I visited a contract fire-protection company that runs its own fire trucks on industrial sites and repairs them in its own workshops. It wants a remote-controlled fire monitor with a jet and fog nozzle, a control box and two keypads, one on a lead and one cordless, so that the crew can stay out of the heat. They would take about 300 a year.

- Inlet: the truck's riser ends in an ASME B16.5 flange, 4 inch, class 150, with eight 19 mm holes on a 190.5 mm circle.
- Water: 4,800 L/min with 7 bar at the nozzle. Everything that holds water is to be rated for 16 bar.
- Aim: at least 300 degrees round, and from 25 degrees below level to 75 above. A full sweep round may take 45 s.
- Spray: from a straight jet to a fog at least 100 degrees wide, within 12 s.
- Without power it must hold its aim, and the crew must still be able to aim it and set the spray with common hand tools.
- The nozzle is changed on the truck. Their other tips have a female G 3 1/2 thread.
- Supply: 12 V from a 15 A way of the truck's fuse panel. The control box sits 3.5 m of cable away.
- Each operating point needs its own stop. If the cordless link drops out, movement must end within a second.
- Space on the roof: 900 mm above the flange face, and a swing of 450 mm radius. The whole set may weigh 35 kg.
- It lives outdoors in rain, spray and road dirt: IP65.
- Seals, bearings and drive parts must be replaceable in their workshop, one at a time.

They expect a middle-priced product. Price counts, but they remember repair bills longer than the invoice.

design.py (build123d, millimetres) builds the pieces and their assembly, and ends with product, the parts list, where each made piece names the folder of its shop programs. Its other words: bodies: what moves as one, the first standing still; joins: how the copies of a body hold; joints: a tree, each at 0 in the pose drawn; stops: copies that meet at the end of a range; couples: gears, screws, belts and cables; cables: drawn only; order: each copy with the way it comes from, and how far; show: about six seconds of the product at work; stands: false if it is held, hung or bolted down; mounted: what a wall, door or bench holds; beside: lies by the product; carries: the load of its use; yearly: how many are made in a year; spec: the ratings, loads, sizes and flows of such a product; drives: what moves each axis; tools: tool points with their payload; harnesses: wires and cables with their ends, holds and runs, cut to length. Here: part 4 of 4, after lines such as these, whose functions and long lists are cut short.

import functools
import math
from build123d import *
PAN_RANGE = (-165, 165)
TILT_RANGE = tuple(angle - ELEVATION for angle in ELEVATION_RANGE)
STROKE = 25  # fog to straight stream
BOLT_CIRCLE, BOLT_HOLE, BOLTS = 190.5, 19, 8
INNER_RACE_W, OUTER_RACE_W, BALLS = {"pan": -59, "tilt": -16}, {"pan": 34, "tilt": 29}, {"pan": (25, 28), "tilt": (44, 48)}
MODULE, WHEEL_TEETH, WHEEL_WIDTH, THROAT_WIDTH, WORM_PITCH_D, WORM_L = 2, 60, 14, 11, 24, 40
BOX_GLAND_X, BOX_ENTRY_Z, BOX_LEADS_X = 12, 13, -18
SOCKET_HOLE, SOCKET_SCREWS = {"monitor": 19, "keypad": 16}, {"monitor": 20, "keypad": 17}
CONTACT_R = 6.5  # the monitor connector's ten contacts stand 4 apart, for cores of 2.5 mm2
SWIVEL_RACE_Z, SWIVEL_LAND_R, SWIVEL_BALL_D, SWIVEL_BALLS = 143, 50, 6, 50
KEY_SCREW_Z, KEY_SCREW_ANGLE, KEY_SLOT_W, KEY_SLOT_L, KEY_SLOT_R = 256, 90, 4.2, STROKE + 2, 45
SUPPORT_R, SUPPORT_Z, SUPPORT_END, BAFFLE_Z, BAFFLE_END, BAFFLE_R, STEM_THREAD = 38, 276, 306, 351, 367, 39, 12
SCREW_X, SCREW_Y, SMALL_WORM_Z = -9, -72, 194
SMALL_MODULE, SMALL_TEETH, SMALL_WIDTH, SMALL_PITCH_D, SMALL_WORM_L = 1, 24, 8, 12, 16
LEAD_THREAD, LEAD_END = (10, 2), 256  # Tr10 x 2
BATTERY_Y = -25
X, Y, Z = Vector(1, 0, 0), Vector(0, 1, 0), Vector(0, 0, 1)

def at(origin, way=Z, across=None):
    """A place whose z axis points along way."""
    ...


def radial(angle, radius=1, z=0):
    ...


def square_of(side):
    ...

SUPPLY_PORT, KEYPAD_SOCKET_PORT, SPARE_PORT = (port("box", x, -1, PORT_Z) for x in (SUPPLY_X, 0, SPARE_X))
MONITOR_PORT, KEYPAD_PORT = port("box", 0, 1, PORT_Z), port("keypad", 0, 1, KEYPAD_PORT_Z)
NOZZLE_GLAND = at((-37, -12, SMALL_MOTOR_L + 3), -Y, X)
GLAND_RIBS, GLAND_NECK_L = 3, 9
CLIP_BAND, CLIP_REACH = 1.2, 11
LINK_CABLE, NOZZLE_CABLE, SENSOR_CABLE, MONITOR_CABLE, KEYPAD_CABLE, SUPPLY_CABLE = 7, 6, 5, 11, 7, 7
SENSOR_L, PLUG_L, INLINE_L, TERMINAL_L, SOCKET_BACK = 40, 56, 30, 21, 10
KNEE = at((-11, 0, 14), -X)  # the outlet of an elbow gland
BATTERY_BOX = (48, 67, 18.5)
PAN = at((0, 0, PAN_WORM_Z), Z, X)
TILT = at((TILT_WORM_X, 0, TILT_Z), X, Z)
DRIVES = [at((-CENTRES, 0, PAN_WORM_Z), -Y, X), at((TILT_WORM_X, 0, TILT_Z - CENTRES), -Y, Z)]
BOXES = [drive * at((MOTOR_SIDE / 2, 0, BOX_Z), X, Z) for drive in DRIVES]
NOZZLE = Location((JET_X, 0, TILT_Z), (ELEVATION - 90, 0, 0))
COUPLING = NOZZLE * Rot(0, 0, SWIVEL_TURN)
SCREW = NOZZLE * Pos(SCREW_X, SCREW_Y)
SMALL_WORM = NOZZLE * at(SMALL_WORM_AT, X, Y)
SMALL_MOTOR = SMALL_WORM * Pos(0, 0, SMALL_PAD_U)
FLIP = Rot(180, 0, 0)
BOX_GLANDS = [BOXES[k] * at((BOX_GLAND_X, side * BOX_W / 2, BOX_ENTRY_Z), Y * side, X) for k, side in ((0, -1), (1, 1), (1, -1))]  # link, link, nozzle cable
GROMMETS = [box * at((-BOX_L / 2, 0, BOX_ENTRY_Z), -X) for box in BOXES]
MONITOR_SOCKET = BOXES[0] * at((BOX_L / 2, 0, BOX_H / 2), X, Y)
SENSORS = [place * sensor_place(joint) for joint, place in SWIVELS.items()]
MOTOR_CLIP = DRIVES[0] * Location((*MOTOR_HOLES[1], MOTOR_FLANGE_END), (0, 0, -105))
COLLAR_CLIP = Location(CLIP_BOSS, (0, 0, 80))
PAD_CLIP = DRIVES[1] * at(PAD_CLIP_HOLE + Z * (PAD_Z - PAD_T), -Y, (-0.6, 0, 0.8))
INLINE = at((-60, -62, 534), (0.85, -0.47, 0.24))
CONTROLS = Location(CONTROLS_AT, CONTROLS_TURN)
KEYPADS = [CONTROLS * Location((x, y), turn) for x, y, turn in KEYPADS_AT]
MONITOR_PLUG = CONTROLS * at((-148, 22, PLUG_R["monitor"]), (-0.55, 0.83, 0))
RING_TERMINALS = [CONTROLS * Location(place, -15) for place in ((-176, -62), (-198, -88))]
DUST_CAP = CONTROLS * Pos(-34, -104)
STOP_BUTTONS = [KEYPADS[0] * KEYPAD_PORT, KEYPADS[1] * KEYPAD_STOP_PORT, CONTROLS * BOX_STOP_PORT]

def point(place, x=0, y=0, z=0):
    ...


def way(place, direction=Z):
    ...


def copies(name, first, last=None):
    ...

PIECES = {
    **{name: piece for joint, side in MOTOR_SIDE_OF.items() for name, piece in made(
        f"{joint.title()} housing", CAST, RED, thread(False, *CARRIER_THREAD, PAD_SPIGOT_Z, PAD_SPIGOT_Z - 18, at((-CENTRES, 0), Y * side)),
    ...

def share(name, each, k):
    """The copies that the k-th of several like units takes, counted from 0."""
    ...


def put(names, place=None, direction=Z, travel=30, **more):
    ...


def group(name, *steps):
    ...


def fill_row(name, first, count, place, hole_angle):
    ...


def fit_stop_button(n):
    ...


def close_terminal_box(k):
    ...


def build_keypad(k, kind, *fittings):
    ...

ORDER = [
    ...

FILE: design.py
    group("actuator", put("Gear housing-1"), put("@lead screw", SCREW, -Z, 85), put("Gear cover-1", SCREW, -Z), put(copies("Gear cover screw", 4), SCREW, -Z),
          put("Push rod-1", SCREW, Z, 45), put("Actuator seal-2", SCREW, Z, 55), put("Guide tube-1", SCREW, Z, 95),
          put("Nozzle worm bush-1", SMALL_WORM, -Z), put("Nozzle worm-1", SMALL_WORM, Z, 90, lead=math.pi * SMALL_MODULE, at=point(SMALL_WORM)), put("Nozzle worm seal-1", SMALL_WORM, -Z),
          put("Nozzle motor seal-1", SMALL_WORM), put(["Nozzle motor-1", "Nozzle motor shaft-1"], SMALL_WORM, Z, 35), put(copies("Nozzle motor screw", 4), SMALL_WORM, Z, 100),
          put(copies("Nozzle lid screw", 4), SMALL_WORM, -X), put("Worm set screw-1", SCREW, Z, 20), put("Access plug-1", SCREW)),
    group("nozzle", put("Barrel-1"), put("@stem", NOZZLE, -Z, 245), put("Baffle-1", NOZZLE, Z, 40), put("Stem nut-2", NOZZLE), put("Swivel coupling-1", NOZZLE, -Z),
          *fill_row("Coupling ball", 1, SWIVEL_BALLS, COUPLING, 180), put("Coupling plug-1", COUPLING, -X), put("Coupling gasket-1", NOZZLE, -Z), put("Sleeve seal-1", NOZZLE, Z, 50),
          put("@pattern sleeve", NOZZLE, Z, 130), put("Key screw-1", NOZZLE, radial(KEY_SCREW_ANGLE)), put("Foot pin-1", NOZZLE, -Y), put("@actuator", NOZZLE, -Y, 40),
          put([*copies("Short foot screw", 2), *copies("Long foot screw", 2), "Anchor screw-1"], NOZZLE, -Y)),
    put("@nozzle", NOZZLE), put("Inline plug-1", INLINE), *close_terminal_box(0), *close_terminal_box(1),
    put("Control box-1", CONTROLS),
    put(["Cable gland-2", "Blanked gland-1", "Keypad socket-1"], CONTROLS * SUPPLY_PORT), put(copies("Keypad socket screw", 4), CONTROLS * SUPPLY_PORT),
    put([*copies("Gland nut", 2), *copies("Keypad socket nut", 4)], CONTROLS * SUPPLY_PORT, -Z),
    put("Large gland-1", CONTROLS * MONITOR_PORT), put("Large gland nut-1", CONTROLS * MONITOR_PORT, -Z),
    put("Control board-1", CONTROLS, Z, 60), put(share("Board screw", 6, 0), CONTROLS, Z, 60), *fit_stop_button(3),
    put(["Monitor plug-1", "Dust cap-1", *copies("Ring terminal", 2)], CONTROLS),
    put("Control box gasket-1", CONTROLS), put("Control box lid-1", CONTROLS), put(share("Case screw", 4, 0), CONTROLS), put("Keypad plug-1", CONTROLS * KEYPAD_SOCKET_PORT),
    *build_keypad(1, "Tethered", put("Cable gland-3", KEYPADS[1] * KEYPAD_PORT), put("Gland nut-3", KEYPADS[1] * KEYPAD_PORT, -Z, 20)),
    *build_keypad(0, "Cordless", put("Battery box-1", KEYPADS[0], Z, 50))]


def worm_body(k):
    return [f"Worm-{k + 1}", f"Drive coupling-{k + 1}", f"Gearmotor shaft-{k + 1}",
            *(copy for name in ("Key", "Backing washer", "Thrust shaft washer", "Thrust balls") for copy in share(name, 2, k))]


# Rolling balls ride with one of their races, and the inline connector, which hangs on its cable, with the turret
BODIES = {
    "base": ["Pan housing-1"],
    "turret": ["Loop-1", "Pan sleeve-1", "Tilt housing-1", "Water seal-2", "Weather seal-2", "Lower collar seal-1", "Upper collar seal-1", "Stop pin-1", *copies("Pan magnet", 2),
               *copies("Collar screw", 4), "Tilt terminal box-1", "Elbow gland-1", "Nozzle cable gland-1", "Collar clip-1", "Pad clip-1", *copies("Clip screw", 2),
               "Inline socket-1", "Inline plug-1", *copies("Swivel ball", sum(BALLS["tilt"])), *copies("Ball plug", 2),
               *(f"{name}-2" for name in ("Stop screw", "Limit sensor", "Grease nipple", "Nipple cap", "Bearing carrier", "Worm cap", "Motor pad", "Motor plate", "Gearmotor", "Terminal gasket",
                                          "Terminal lid", "Grommet", "Cap washer", "Relief valve", "Worm seal", "Spigot seal", "Motor seal")),
               *(copy for name in ("Worm bush", "Thrust housing washer", "Pad screw", "Terminal box screw") for copy in share(name, 2, 1)),
               *(copy for name in ("Plate screw", "Motor screw", "Motor cover screw", "Terminal lid screw") for copy in share(name, 4, 1))],
    "nozzle": ["Outlet elbow-1", "Tilt sleeve-1", "Elbow seal-1", *copies("Stop pin", 2, 3), *copies("Tilt magnet", 2),
               "Gauge plug-1", "Outlet ring-1", "Swivel coupling-1", "Coupling gasket-1", "Coupling plug-1", *copies("Coupling ball", SWIVEL_BALLS), "Barrel-1", "Stem support-1", "Stem-1",
               "Baffle-1", *copies("Stem nut", 2), "Sleeve seal-1", "Gear housing-1", "Foot pin-1", *copies("Short foot screw", 2), *copies("Long foot screw", 2), "Gear cover-1",
               *copies("Gear cover screw", 4), *copies("Bearing outer ring", 2), "Guide tube-1", "Nozzle worm bush-1", "Nozzle worm seal-1", "Access plug-1", "Nozzle motor-1",
               "Nozzle motor seal-1", *copies("Nozzle motor screw", 4), *copies("Nozzle lid screw", 4)],
    "sleeve": ["Pattern sleeve-1", "Key screw-1", "Bumper-1", "Fog tooth ring-1", *copies("Tooth ring screw", 4), "Push rod-1", "Actuator seal-2", "Anchor screw-1"],
    "pan worm": worm_body(0),
    "tilt worm": worm_body(1),
    "lead screw": ["Lead screw-1", "Nozzle wheel-1", "Key-5", *copies("Bearing inner ring", 2), "Screw collar-1", "Actuator seal-1", "End screw-1"],
    "nozzle worm": ["Nozzle worm-1", "Nozzle motor shaft-1", "Worm set screw-1"]}


def joined(how, host, *names):
    return [[name, host, how] for name in names]


# Threads with medium-strength anaerobic locker or sealant, which hand tools undo.
LOCKED = {
    "Pan sleeve-1": ["Loop-1"], "Loop-1": copies("Collar screw", 4), "Tilt sleeve-1": ["Outlet elbow-1"],
    **{host: [*plugs, f"Stop screw-{k + 1}", f"Relief valve-{k + 1}", f"Bearing carrier-{k + 1}", *share("Pad screw", 2, k)]
       for k, (host, plugs) in enumerate((("Pan housing-1", copies("Race plug screw", 4)), ("Tilt housing-1", copies("Ball plug", 2))))},
    **{f"Motor pad-{k + 1}": share("Plate screw", 4, k) for k in range(2)}, **{f"Motor plate-{k + 1}": share("Motor screw", 4, k) for k in range(2)},
    "Outlet elbow-1": ["Outlet ring-1", "Gauge plug-1"], "Swivel coupling-1": ["Coupling plug-1"], "Barrel-1": [*copies("Short foot screw", 2), *copies("Long foot screw", 2)],
    "Pattern sleeve-1": ["Key screw-1", "Anchor screw-1", *copies("Tooth ring screw", 4)], "Lead screw-1": ["End screw-1"], "Nozzle worm-1": ["Worm set screw-1"],
    "Gear housing-1": ["Access plug-1", "Guide tube-1", "Nozzle worm bush-1", *copies("Gear cover screw", 4), *copies("Nozzle motor screw", 4)]}

JOINS = [
    *(join for host, names in LOCKED.items() for join in joined("glue", host, *names)),
    # Retaining compound of medium strength fills the play of these seats.
    ["Tilt housing-1", "Loop-1", "glue"], ["Motor pad-1", "Pan housing-1", "glue"], ["Motor pad-2", "Tilt housing-1", "glue"], *joined("glue", "Gear housing-1", *copies("Bearing outer ring", 2)),
    *joined("glue", "Pan sleeve-1", *copies("Pan magnet", 2)), *joined("glue", "Tilt sleeve-1", *copies("Tilt magnet", 2)),
    ["Pan terminal box-1", "Gearmotor-1", "glue"], ["Tilt terminal box-1", "Gearmotor-2", "glue"], ["Gear cover-1", "Gear housing-1", "glue"],  # screwed down on liquid gasket
    *joined("glue", "Pan housing-1", *copies("Race plug", 2)),  # likewise
    *joined("press", "Pan sleeve-1", "Stop pin-1"), *joined("press", "Tilt sleeve-1", *copies("Stop pin", 2, 3)),  # m6 in H7, and captive under the housing's bore
    *([name, host, "press"] for name, host in zip(copies("Worm bush", 4), ("Pan housing-1", "Bearing carrier-1", "Tilt housing-1", "Bearing carrier-2"))),
    *([name, f"Worm-{k + 1}", "press"] for k in range(2) for name in share("Thrust shaft washer", 2, k)),  # a k6 seat, shut in by the carrier
    *([f"Nipple cap-{n}", f"Grease nipple-{n}", "snap"] for n in (1, 2)),
    *([f"Worm seal-{n}", f"Bearing carrier-{n}", "press"] for n in (1, 2)), ["Nozzle worm seal-1", "Nozzle worm bush-1", "press"],
    *joined("press", "Barrel-1", "Stem support-1", "Foot pin-1"), ["Bumper-1", "Pattern sleeve-1", "snap"],
    ["Inline plug-1", "Inline socket-1", "press"],  # a connector that is plugged by hand
    # Adhesive seals each mat to its lid everywhere but round the keys.
    *([f"{name}-{n}", f"Keypad lid-{n}", "glue"] for name in ("Face plate", "Key mat", "Red light pipe", "Green light pipe") for n in (1, 2)),
    ["Battery box-1", "Cordless case-1", "glue"]]

# Supply: 12 V from a 15 A way of the vehicle's fuse panel, through the supply lead to J1 and a 15 A fuse. Two axes run at a time at most, and one that stays at its limit is stopped.
#   VM, 12 V 13 A: behind the main relay K1.   +12V, 1 A: coils, gate drivers and tethered keypad.   SENSORS, 12 V 0.1 A.   +3V3, 0.2 A: controller, RS-485, radio.
#   Stop: K1's coil is fed through the box's stop button (J4) and the tethered keypad's (J3), or the bridging dust cap; either button cuts all three drives without the controller.
#   Pan motor, 6.3 A, chopped at 8.9 A, or at 6.3 A while pan and tilt run together: 10 A blade fuse, K2 and K3, monitor cable.   Tilt motor, the same: K4 and K5, monitor and link cables.
#   Nozzle motor, 3 A, chopped at 4.1 A: 5 A blade fuse, K6 and K7, monitor, link and nozzle cables; it meets the ends of its stroke with 1500 N at most.
#   Pan and tilt limit sensors, 4 to 20 mA: inputs on J2, through the same cables.   Tethered keypad: J3.
#   Cordless keypad: its own 4.5 V cells and 0.5 A fuse. Its stop button sends a stop telegram, on which the box drops K1; so does half a second without its heartbeat.
#   A controller that hangs is reset by its watchdog, which drops K1 too.
# The monitor cable lies unplugged, as delivered; its plug fits the monitor socket pin for pin.
CIRCUITS = [("TILT_LIMIT", "white", 0.02), ("SENSORS", "grey", 0.02), ("JET_B", "violet", 3), ("JET_A", "orange", 3), ("TILT_B", "blue", 6.3), ("TILT_A", "brown", 6.3),
            ("PAN_B", "black", 6.3), ("PAN_A", "red", 6.3), ("SENSORS", "green", 0.02), ("PAN_LIMIT", "yellow", 0.02)]  # net, colour and amps of pins 1 to 10
SUPPLY = [("BAT", "brown", 13), ("GND", "blue", 13)]
BUS = [("+12V", "red", 0.1), ("GND", "black", 0.1), ("BUS_A", "white", 0.03), ("BUS_B", "blue", 0.03), ("STOP_OUT", "yellow", 0.05), ("STOP_BACK", "orange", 0.05)]
# Inside the terminal boxes, each motor and sensor has a latching plug pair of a kind of its own: box, kind, place, way out on the loom's side, and pins of the monitor socket
PLUG_PAIRS = {"pan motor": (0, "Mini-Fit 2", (-6, -6, 17), X, (7, 8)), "pan sensor": (0, "JST XA 2", (-8, 11, 17), X, (9, 10)),
              "tilt motor": (1, "Mini-Fit 2", (-9, -9, 17), X, (5, 6)), "tilt sensor": (1, "JST XA 2", (-12, 11, 17), X, (1, 2)), "nozzle": (1, "Micro-Fit 2", (28, 0, 14), -Y, (3, 4))}


def end(on, by, place, x=0, y=0, z=0, out=Z, row=X, **more):
    return {"on": on, "by": by, "at": point(place, x, y, z), "out": way(place, out), "row": way(place, row), **more}


def strip(place, z, **more):
    return {"by": "strip", "at": point(place, z=z), "along": way(place), **more}


def inline_end(pair, loom=False):
    """The loom's half of a plug pair, or the half that mates with it; a lead's crimped contacts are threaded into the box before their housing goes on."""
    (k, kind, place, out, _), lead = PLUG_PAIRS[pair], "Nozzle cable" if pair == "nozzle" else f"{pair.capitalize()} lead"
    return end(("Pan terminal box-1", "Tilt terminal box-1")[k], kind, BOXES[k], *place, out=out if loom else -out, row=Z, fitted_in_place=True,
               mates=f"{lead}.plug" if loom else f"Link loom.{pair}", **({"mm2": 1.5} if loom and "motor" in pair else {}))


def hold(by, place, z=0):
    return {"by": by, "at": point(place, z=z), "along": way(place)}


def clip_eye(place, cable):
    return place * at((-CLIP_REACH, 0, cable / 2 + CLIP_BAND), Y)


def led(place, *points):
    return [point(place, *p) for p in points]


def coil(centre, outer_r, d, start, sweep):
    """A hank of cable: inward along its upper layer, then outward along the floor."""
    step, count = 1.35 * d, round(abs(sweep) / 30)
    bend, total = 0.62 * d, step * abs(sweep) / 360
    upper, points = (total - math.pi * bend - step) / 2, []
    for k in range(count + 1):
        s = total * k / count - upper
        turn = min(max(s / bend, 0), math.pi)
        r = outer_r - upper - bend * math.sin(turn) + abs(s - turn * bend)
        points.append(tuple(Vector(centre) + radial(start + sweep * k / count, r, 0.53 * d + bend * (1 + math.cos(turn)))))
    return points


def coiled(start, length, points, finish):
    curve = Spline(*points)
    count = round(curve.length / 16)
    return {"via": [start, length, *led(CONTROLS, *(curve @ (k / count) for k in range(count + 1))), finish], "dressed": True}


def cable(kind, d, start, finish, circuits, size=lambda amps: ""):
    return {"kind": kind, "d": d, "from": start, "to": finish, "cores": [[net, str(k), str(k), colour + size(amps), amps] for k, (net, colour, amps) in enumerate(circuits, 1)]}


def by_load(amps):
    return " 1.5 mm2" if amps > 3 else " 0.5 mm2" if amps > 1 else " 0.25 mm2"


def by_drop(amps):
    """The long cable's cores: thin wall, 2.6, 2.1 and 1.1 across, which bundle to 7.5 under the jacket.
    At its rated current the tilt motor loses 0.42 V in them and 0.13 V in the link cable: 4.6% of the supply."""
    return " 2.5 mm2" if amps > 3 else " 1.5 mm2" if amps > 1 else " 0.25 mm2"


def tails(start, first, finish, pins):
    """The cores of some circuits, from the pin named first at their start to pin 1 and on at their finish."""
    return [[net, f"{start}.{first + k}", f"{finish}.{k + 1}", f"{by_load(amps).strip()} {colour} thin-wall flex", amps] for k, (net, colour, amps) in enumerate(CIRCUITS[pin - 1] for pin in pins)]


def motor_lead(k, joint, length, *points):
    circuits = [CIRCUITS[pin - 1] for pin in PLUG_PAIRS[f"{joint} motor"][-1]]
    return {"name": f"{joint.title()} motor lead", "after": "Inline socket-1",
            "ends": {"motor": end(f"Gearmotor-{k + 1}", "lead", BOXES[k], BOX_LEADS_X, 0, 2, pitch=3.2), "plug": inline_end(f"{joint} motor")},
            "runs": [["motor", length, *led(BOXES[k], *points), "plug"]],
            "wires": [[net, f"motor.{n}", f"plug.{n}", f"AWG18 silicone {colour}", amps] for n, (net, colour, amps) in enumerate(circuits, 1)]}


def stop_lead(name, n, after, board, ref, nets, length, points):
    return {"name": name, "after": after,
            "ends": {"button": end(f"Stop button-{n}", "lead", STOP_BUTTONS[n - 1], z=-16, out=-Z, pitch=4), "board": {"board": board, "ref": ref}},
            "runs": [["button", length, *points, "board"]], "wires": [[net, f"button.{k}", f"board.{k}", "AWG26 yellow", 0.1] for k, net in enumerate(nets, 1)]}


def socket_pins(pins):
    return end("Monitor socket-1", "solder", MONITOR_SOCKET, z=-SOCKET_BACK, out=-Z, pins={str(pin): point(MONITOR_SOCKET, *radial(36 * pin + 18, CONTACT_R, -SOCKET_BACK)) for pin in pins})


HARNESSES = [
    # The socket is soldered to its tails and the link cable on the bench.
    {"name": "Link loom", "after": "Inline socket-1",
     "ends": {"socket": socket_pins(range(1, 11)), "link foot": strip(BOX_GLANDS[0], -8), "link head": strip(BOX_GLANDS[1] * KNEE, 2, body="turret"),
              **{pair: inline_end(pair, loom=True) for pair in PLUG_PAIRS}},
     "holds": {"lower gland": hold("Cable gland-1", BOX_GLANDS[0], 15), "upper gland": hold("Elbow gland-1", BOX_GLANDS[1] * KNEE, 15),
               "clip": hold("Pad clip-1", clip_eye(PAD_CLIP, LINK_CABLE)), "fan": {"at": point(BOX_GLANDS[1], z=-8), "along": way(BOX_GLANDS[1])}},
     "runs": [["socket", 32, "pan motor"], ["socket", 45, "pan sensor"], ["socket", 27, "link foot"],
              # The link cable has slack for the whole pan travel, which bows it further out
              ["link foot", 23, "lower gland", 640, [10, -195, 195], [100, -100, 190], [160, 10, 220], [90, -10, 280], [0, -55, 340], "clip", 116, [-42, -130, 420], "upper gland", 13, "link head"],
              ["link head", 32, *led(BOX_GLANDS[1], (-2, 0, 12)), "fan"], ["fan", 31, "tilt motor"], ["fan", 34, *led(BOXES[1], (4, 6, 18)), "tilt sensor"],
              ["fan", 52, *led(BOXES[1], (16, -4, 8), (22, -14, 10)), "nozzle"]],
     "wires": [*tails("socket", 1, "link foot", range(1, 7)), *(wire for pair, (k, *_, pins) in PLUG_PAIRS.items() for wire in tails(("socket", "link head")[k], pins[0], pair, pins))],
     "cables": [cable("2x1.5+2x0.5+2x0.25 thin-wall robot cable", LINK_CABLE, "link foot", "link head", CIRCUITS[:6], by_load)]},
    motor_lead(0, "pan", 45, (-22, 6, 13), (-31, 2, 16), (-26, -6, 17)),
    motor_lead(1, "tilt", 45, (-22, 5, 13), (-32, 0, 16), (-28, -9, 17)),
    {"name": "Pan sensor lead", "after": "Inline socket-1",
     "ends": {"plug": inline_end("pan sensor"), "jacket": strip(GROMMETS[0], -7), "sensor": end("Limit sensor-1", "mould", SENSORS[0], z=SENSOR_L)},
     "holds": {"grommet": hold("Grommet-1", GROMMETS[0]), "clip": hold("Motor clip-1", clip_eye(MOTOR_CLIP, SENSOR_CABLE))},
     "runs": [["plug", 32, "jacket"],
              ["jacket", 7, "grommet", 175, [-16, -135, 110], [-12, -120, 138], [-45, -140, 148], "clip", 230, [-130, -150, 135], [-140, -90, 95], [-142, -28, 68], "sensor"]],
     "wires": tails("jacket", 1, "plug", (9, 10)),
     "cables": [cable("2x0.25 cable", SENSOR_CABLE, "jacket", "sensor", CIRCUITS[8:])]},
    {"name": "Tilt sensor lead", "after": "Inline socket-1",
     "ends": {"plug": inline_end("tilt sensor"), "jacket": strip(GROMMETS[1], -7, body="turret"), "sensor": end("Limit sensor-2", "mould", SENSORS[1], z=SENSOR_L)},
     "holds": {"grommet": hold("Grommet-2", GROMMETS[1])},
     "runs": [["plug", 28, "jacket"], ["jacket", 7, "grommet", 51, "sensor"]],
     "wires": tails("jacket", 1, "plug", (1, 2)),
     "cables": [cable("2x0.25 cable", SENSOR_CABLE, "jacket", "sensor", CIRCUITS[:2])]},
    {"name": "Nozzle cable", "after": "Inline socket-1",
     "ends": {"plug": inline_end("nozzle"), "jacket": strip(BOX_GLANDS[2], -8, body="turret"), "inline": end("Inline socket-1", "mould", INLINE * FLIP, z=INLINE_L)},
     "holds": {"gland": hold("Nozzle cable gland-1", BOX_GLANDS[2], GLAND_NECK_L + 15), "clip": hold("Collar clip-1", clip_eye(COLLAR_CLIP, NOZZLE_CABLE))},
     "runs": [["plug", 52, *led(BOXES[1], (22, 14, 18), (16, 4, 20)), "jacket"],
              ["jacket", 32, "gland", 272, [-160, -180, 418], [-170, -128, 439], [-174, -80, 470], [-168, -30, 498], "clip", 66, "inline"]],
     "wires": tails("jacket", 1, "plug", (3, 4)),
     "cables": [cable("2x0.5 robot cable", NOZZLE_CABLE, "jacket", "inline", CIRCUITS[2:4])]},
    {"name": "Nozzle lead", "after": "Inline plug-1",
     "ends": {"inline": end("Inline plug-1", "mould", INLINE, z=INLINE_L), "motor": end("Nozzle motor-1", "mould", SMALL_MOTOR * NOZZLE_GLAND, z=18)},
     "runs": [["inline", 420, [20, -85, 530], [105, -55, 490], [170, -35, 520], [160, -28, 585], "motor"]],  # 40 mm of extra slack keeps its bend wide at full depression
     "cables": [cable("2x0.5 robot cable", NOZZLE_CABLE, "inline", "motor", CIRCUITS[2:4])]},
    {"name": "Monitor cable", "after": "Monitor plug-1",
     "ends": {"board": {"board": "Control board-1", "ref": "J2"}, "jacket": strip(CONTROLS * MONITOR_PORT, -9), "plug": end("Monitor plug-1", "mould", MONITOR_PLUG, z=PLUG_L)},
     "holds": {"gland": hold("Large gland-1", CONTROLS * MONITOR_PORT, 21)},
     "runs": [["board", 40, "jacket"], ["jacket", 30, "gland"], coiled("gland", 4040, [(-2, 150, 27), *coil((-130, 225), 120, MONITOR_CABLE, 0, 1980), (-238, 135, 7)], "plug")],
     "wires": [[net, f"board.{k}", f"jacket.{k}", f"{by_drop(amps).strip()} {colour} thin-wall flex", amps] for k, (net, colour, amps) in enumerate(CIRCUITS, 1)],
     "cables": [cable("4x2.5+2x1.5+4x0.25 thin-wall cable", MONITOR_CABLE, "jacket", "plug", CIRCUITS, by_drop)]},
    {"name": "Supply lead", "after": "Monitor plug-1",
     "ends": {"board": {"board": "Control board-1", "ref": "J1"}, "jacket": strip(CONTROLS * SUPPLY_PORT, -9), "tails": strip(CONTROLS * at((-115, -128, 4), radial(-65)), 0),
              **{pole: end(f"Ring terminal-{k + 1}", "mould", RING_TERMINALS[k], 0, -TERMINAL_L, 2.3, out=-Y) for k, pole in enumerate(("plus", "minus"))}},
     "holds": {"gland": hold("Cable gland-2", CONTROLS * SUPPLY_PORT, 15)},
     "runs": [["board", 42, "jacket"],
              *(coiled("tails", length, [Vector(-150, -145) + radial(-20 * k, r, 1.6) for k in range(1, 10)], pole) for pole, length, r in (("plus", 190, 35), ("minus", 180, 39))),
              ["jacket", 24, "gland", 300, *led(CONTROLS, (-66, -130, 24), (-100, -172, 16), *(Vector(-150, -145) + radial(270 - 30 * k, 38, 14 - k) for k in range(8))), "tails"]],
     "wires": [[net, start, finish, f"2.5 mm2 {colour} flex", amps] for k, ((net, colour, amps), pole) in enumerate(zip(SUPPLY, ("plus", "minus")), 1)
               for start, finish in ((f"board.{k}", f"jacket.{k}"), (f"tails.{k}", f"{pole}.1"))],
     "cables": [cable("2x2.5 thin-wall vehicle cable", SUPPLY_CABLE, "jacket", "tails", SUPPLY)]},
    {"name": "Keypad port", "after": "Monitor plug-1",
     "ends": {"board": {"board": "Control board-1", "ref": "J3"}, "socket": end("Keypad socket-1", "solder", CONTROLS * KEYPAD_SOCKET_PORT, z=-SOCKET_BACK, out=-Z, pitch=2.2)},
     "runs": [{"via": ["board", 65, *led(CONTROLS, (18, -44, 42)), "socket"], "cover": "twisted"}],
     "wires": [[net, f"board.{k}", f"socket.{k}", f"AWG24 {colour}", amps] for k, (net, colour, amps) in enumerate(BUS, 1)]},
    {"name": "Tether", "after": "Keypad gasket-2",
     "ends": {"plug": end("Keypad socket-1", "M17 6", CONTROLS * KEYPAD_SOCKET_PORT, z=PLUG_L, drawn="Keypad plug-1"), "jacket": strip(KEYPADS[1] * KEYPAD_PORT, -10),
              "board": {"board": "Tethered board-1", "ref": "J1", "fitted_in_place": True}},
     "holds": {"gland": hold("Cable gland-3", KEYPADS[1] * KEYPAD_PORT, 15)},
     "runs": [coiled("plug", 1910, [(2, -175, 22), *coil((68, -225), 62, KEYPAD_CABLE, 180, 1230), (200, -150, 4), (228, -70, 4), (235, 60, 6), (228, 130, 12), (198, 150, 17), (169, 128, 20)], "gland"),
              ["gland", 25, "jacket"], ["jacket", 120, *led(KEYPADS[1], (-15, 35, 14), (-5, 0, 14)), "board"]],
     "wires": [[net.replace("+12V", "+12V>SUPPLY"), f"jacket.{k}", f"board.{k}", f"AWG24 {colour}", amps] for k, (net, colour, amps) in enumerate(BUS, 1)],
     "cables": [cable("6x0.22 twisted pair cable", KEYPAD_CABLE, "plug", "jacket", BUS)]},
    {"name": "Battery lead", "after": "Keypad gasket-1",
     "ends": {"cells": end("Battery box-1", "lead", KEYPADS[0], 14, BATTERY_Y + BATTERY_BOX[1] / 2, 12, out=Y, pitch=2), "board": {"board": "Cordless board-1", "ref": "J1", "keyed": "red housing"}},
     "runs": [["cells", 100, *led(KEYPADS[0], (20, 48, 16), (20, 30, 27)), "board"]],
     "wires": [["BAT", "cells.1", "board.1", "AWG26 red", 0.1], ["GND", "cells.2", "board.2", "AWG26 black", 0.1]]},
    stop_lead("Cordless stop lead", 1, "Keypad gasket-1", "Cordless board-1", "J2", ("STOP_LOOP", "GND"), 105, led(KEYPADS[0], (-2, 35, 10), (-26, 35, 14))),
    stop_lead("Tethered stop lead", 2, "Keypad gasket-2", "Tethered board-1", "J2", ("STOP_OUT", "STOP_BACK"), 105, led(KEYPADS[1], (15, 35, 12), (-5, 20, 10))),
    stop_lead("Box stop lead", 3, "Monitor plug-1", "Control board-1", "J4", ("+12V", "STOP_OUT"), 70, led(CONTROLS, (-52, 35, 44), (-38, 38, 38)))]

product = {
    "name": "Remote-controlled fire monitor",
    "yearly": 300,
    "pieces": PIECES,
    "bodies": BODIES,
    "joins": JOINS,
    "joints": [  # Hall sensors end pan and tilt; their stop pins lie 6 and 4 degrees further
        {"name": "pan", "type": "hinge", "on": "base", "moves": "turret", "at": point(PAN), "axis": way(PAN), "range": PAN_RANGE},
        {"name": "tilt", "type": "hinge", "on": "turret", "moves": "nozzle", "at": point(TILT), "axis": way(TILT), "range": TILT_RANGE},
        {"name": "pattern", "type": "slide", "on": "nozzle", "moves": "sleeve", "at": point(NOZZLE, z=SUPPORT_END), "axis": way(NOZZLE), "range": [0, STROKE]},
        {"name": "pan worm", "type": "hinge", "on": "base", "moves": "pan worm", "at": point(DRIVES[0]), "axis": way(DRIVES[0])},
        {"name": "tilt worm", "type": "hinge", "on": "turret", "moves": "tilt worm", "at": point(DRIVES[1]), "axis": way(DRIVES[1])},
        {"name": "lead screw", "type": "hinge", "on": "nozzle", "moves": "lead screw", "at": point(SCREW, z=SMALL_WORM_Z), "axis": way(SCREW)},
        {"name": "nozzle worm", "type": "hinge", "on": "nozzle", "moves": "nozzle worm", "at": point(SMALL_WORM), "axis": way(SMALL_WORM)}],
    "couples": [
        {"follows": "pan worm", "drive": "pan", "ratio": -WHEEL_TEETH, "between": ["Worm-1", "Pan sleeve-1"]},
        {"follows": "tilt worm", "drive": "tilt", "ratio": WHEEL_TEETH, "between": ["Worm-2", "Tilt sleeve-1"]},
        {"follows": "lead screw", "drive": "pattern", "ratio": -360 / LEAD_THREAD[1], "between": ["Lead screw-1", "Push rod-1"]},
        {"follows": "nozzle worm", "drive": "lead screw", "ratio": -SMALL_TEETH, "between": ["Nozzle worm-1", "Nozzle wheel-1"]}],
    "stops": [{"joint": "pattern", "at": 0, "between": ["Pattern sleeve-1", "Barrel-1"]}, {"joint": "pattern", "at": STROKE, "between": ["Push rod-1", "Guide tube-1"]}],
    # Pan and tilt: 5.5 N m x 60 x 0.36. Pattern: 0.135 N m x 24 x 0.31 on a 2 mm lead at 0.35. The peaks are the choppers' current limits. The worms lock themselves.
    "drives": [
        {"joint": "pan", "by": ["Gearmotor-1", "Gearmotor shaft-1"], "rated": 120, "peak": 170, "speed": 8.3},
        {"joint": "tilt", "by": ["Gearmotor-2", "Gearmotor shaft-2"], "rated": 120, "peak": 170, "speed": 8.3},
        {"joint": "pattern", "by": ["Nozzle motor-1", "Nozzle motor shaft-1"], "rated": 1100, "peak": 1500, "speed": 2.5}],
    "tools": [{"on": "Baffle-1", "at": point(NOZZLE, z=BAFFLE_END), "payload_kg": 1.5}],  # the water that stands in the nozzle
    "harnesses": HARNESSES,
    "cables": [{"d": 1.5, "finish": "stainless steel", "through": [["base", point(DUST_CAP, z=14), [0, 0, 1]],
                                                                   ["base", point(CONTROLS * KEYPAD_SOCKET_PORT, *square_of(SOCKET_SCREWS["keypad"])[1], 4.5), way(CONTROLS, Y)]]}],
    "order": ORDER,
    "show": [{"move": {"tilt": -40, "pan": -40, "pattern": STROKE}, "seconds": 10}, {"move": {"pan": 30, "tilt": 20, "pattern": 0}, "seconds": 10}],
    "carries": [{"on": ["Baffle-1"], "newtons": 3000, "way": way(NOZZLE, -Z)}],  # recoil of 4800 L/min at the working pressure of 7 bar
    "stands": False,
    "mounted": ["Pan housing-1"],
    "beside": ["Control box-1", "Cordless case-1", "Tethered case-1"],
    "spec": {"grams": 31300,  # an estimate: 29.3 kg of monitor and 2 kg of controls
             "volts": 12, "watts": 190, "ip": 65,
             "mates": [["Pan housing-1", f"PCD {BOLT_CIRCLE}"]],
             "loads": [{"in": name, "bar": 16} for name in ("Pan housing-1", "Loop-1", "Outlet elbow-1", "Barrel-1")],
             "flows": [{"of": "water", "bar": 16, "in": [0, 0, 12], "out": point(NOZZLE, 0, 50, BAFFLE_END - 2), "bore": 7}]},
}
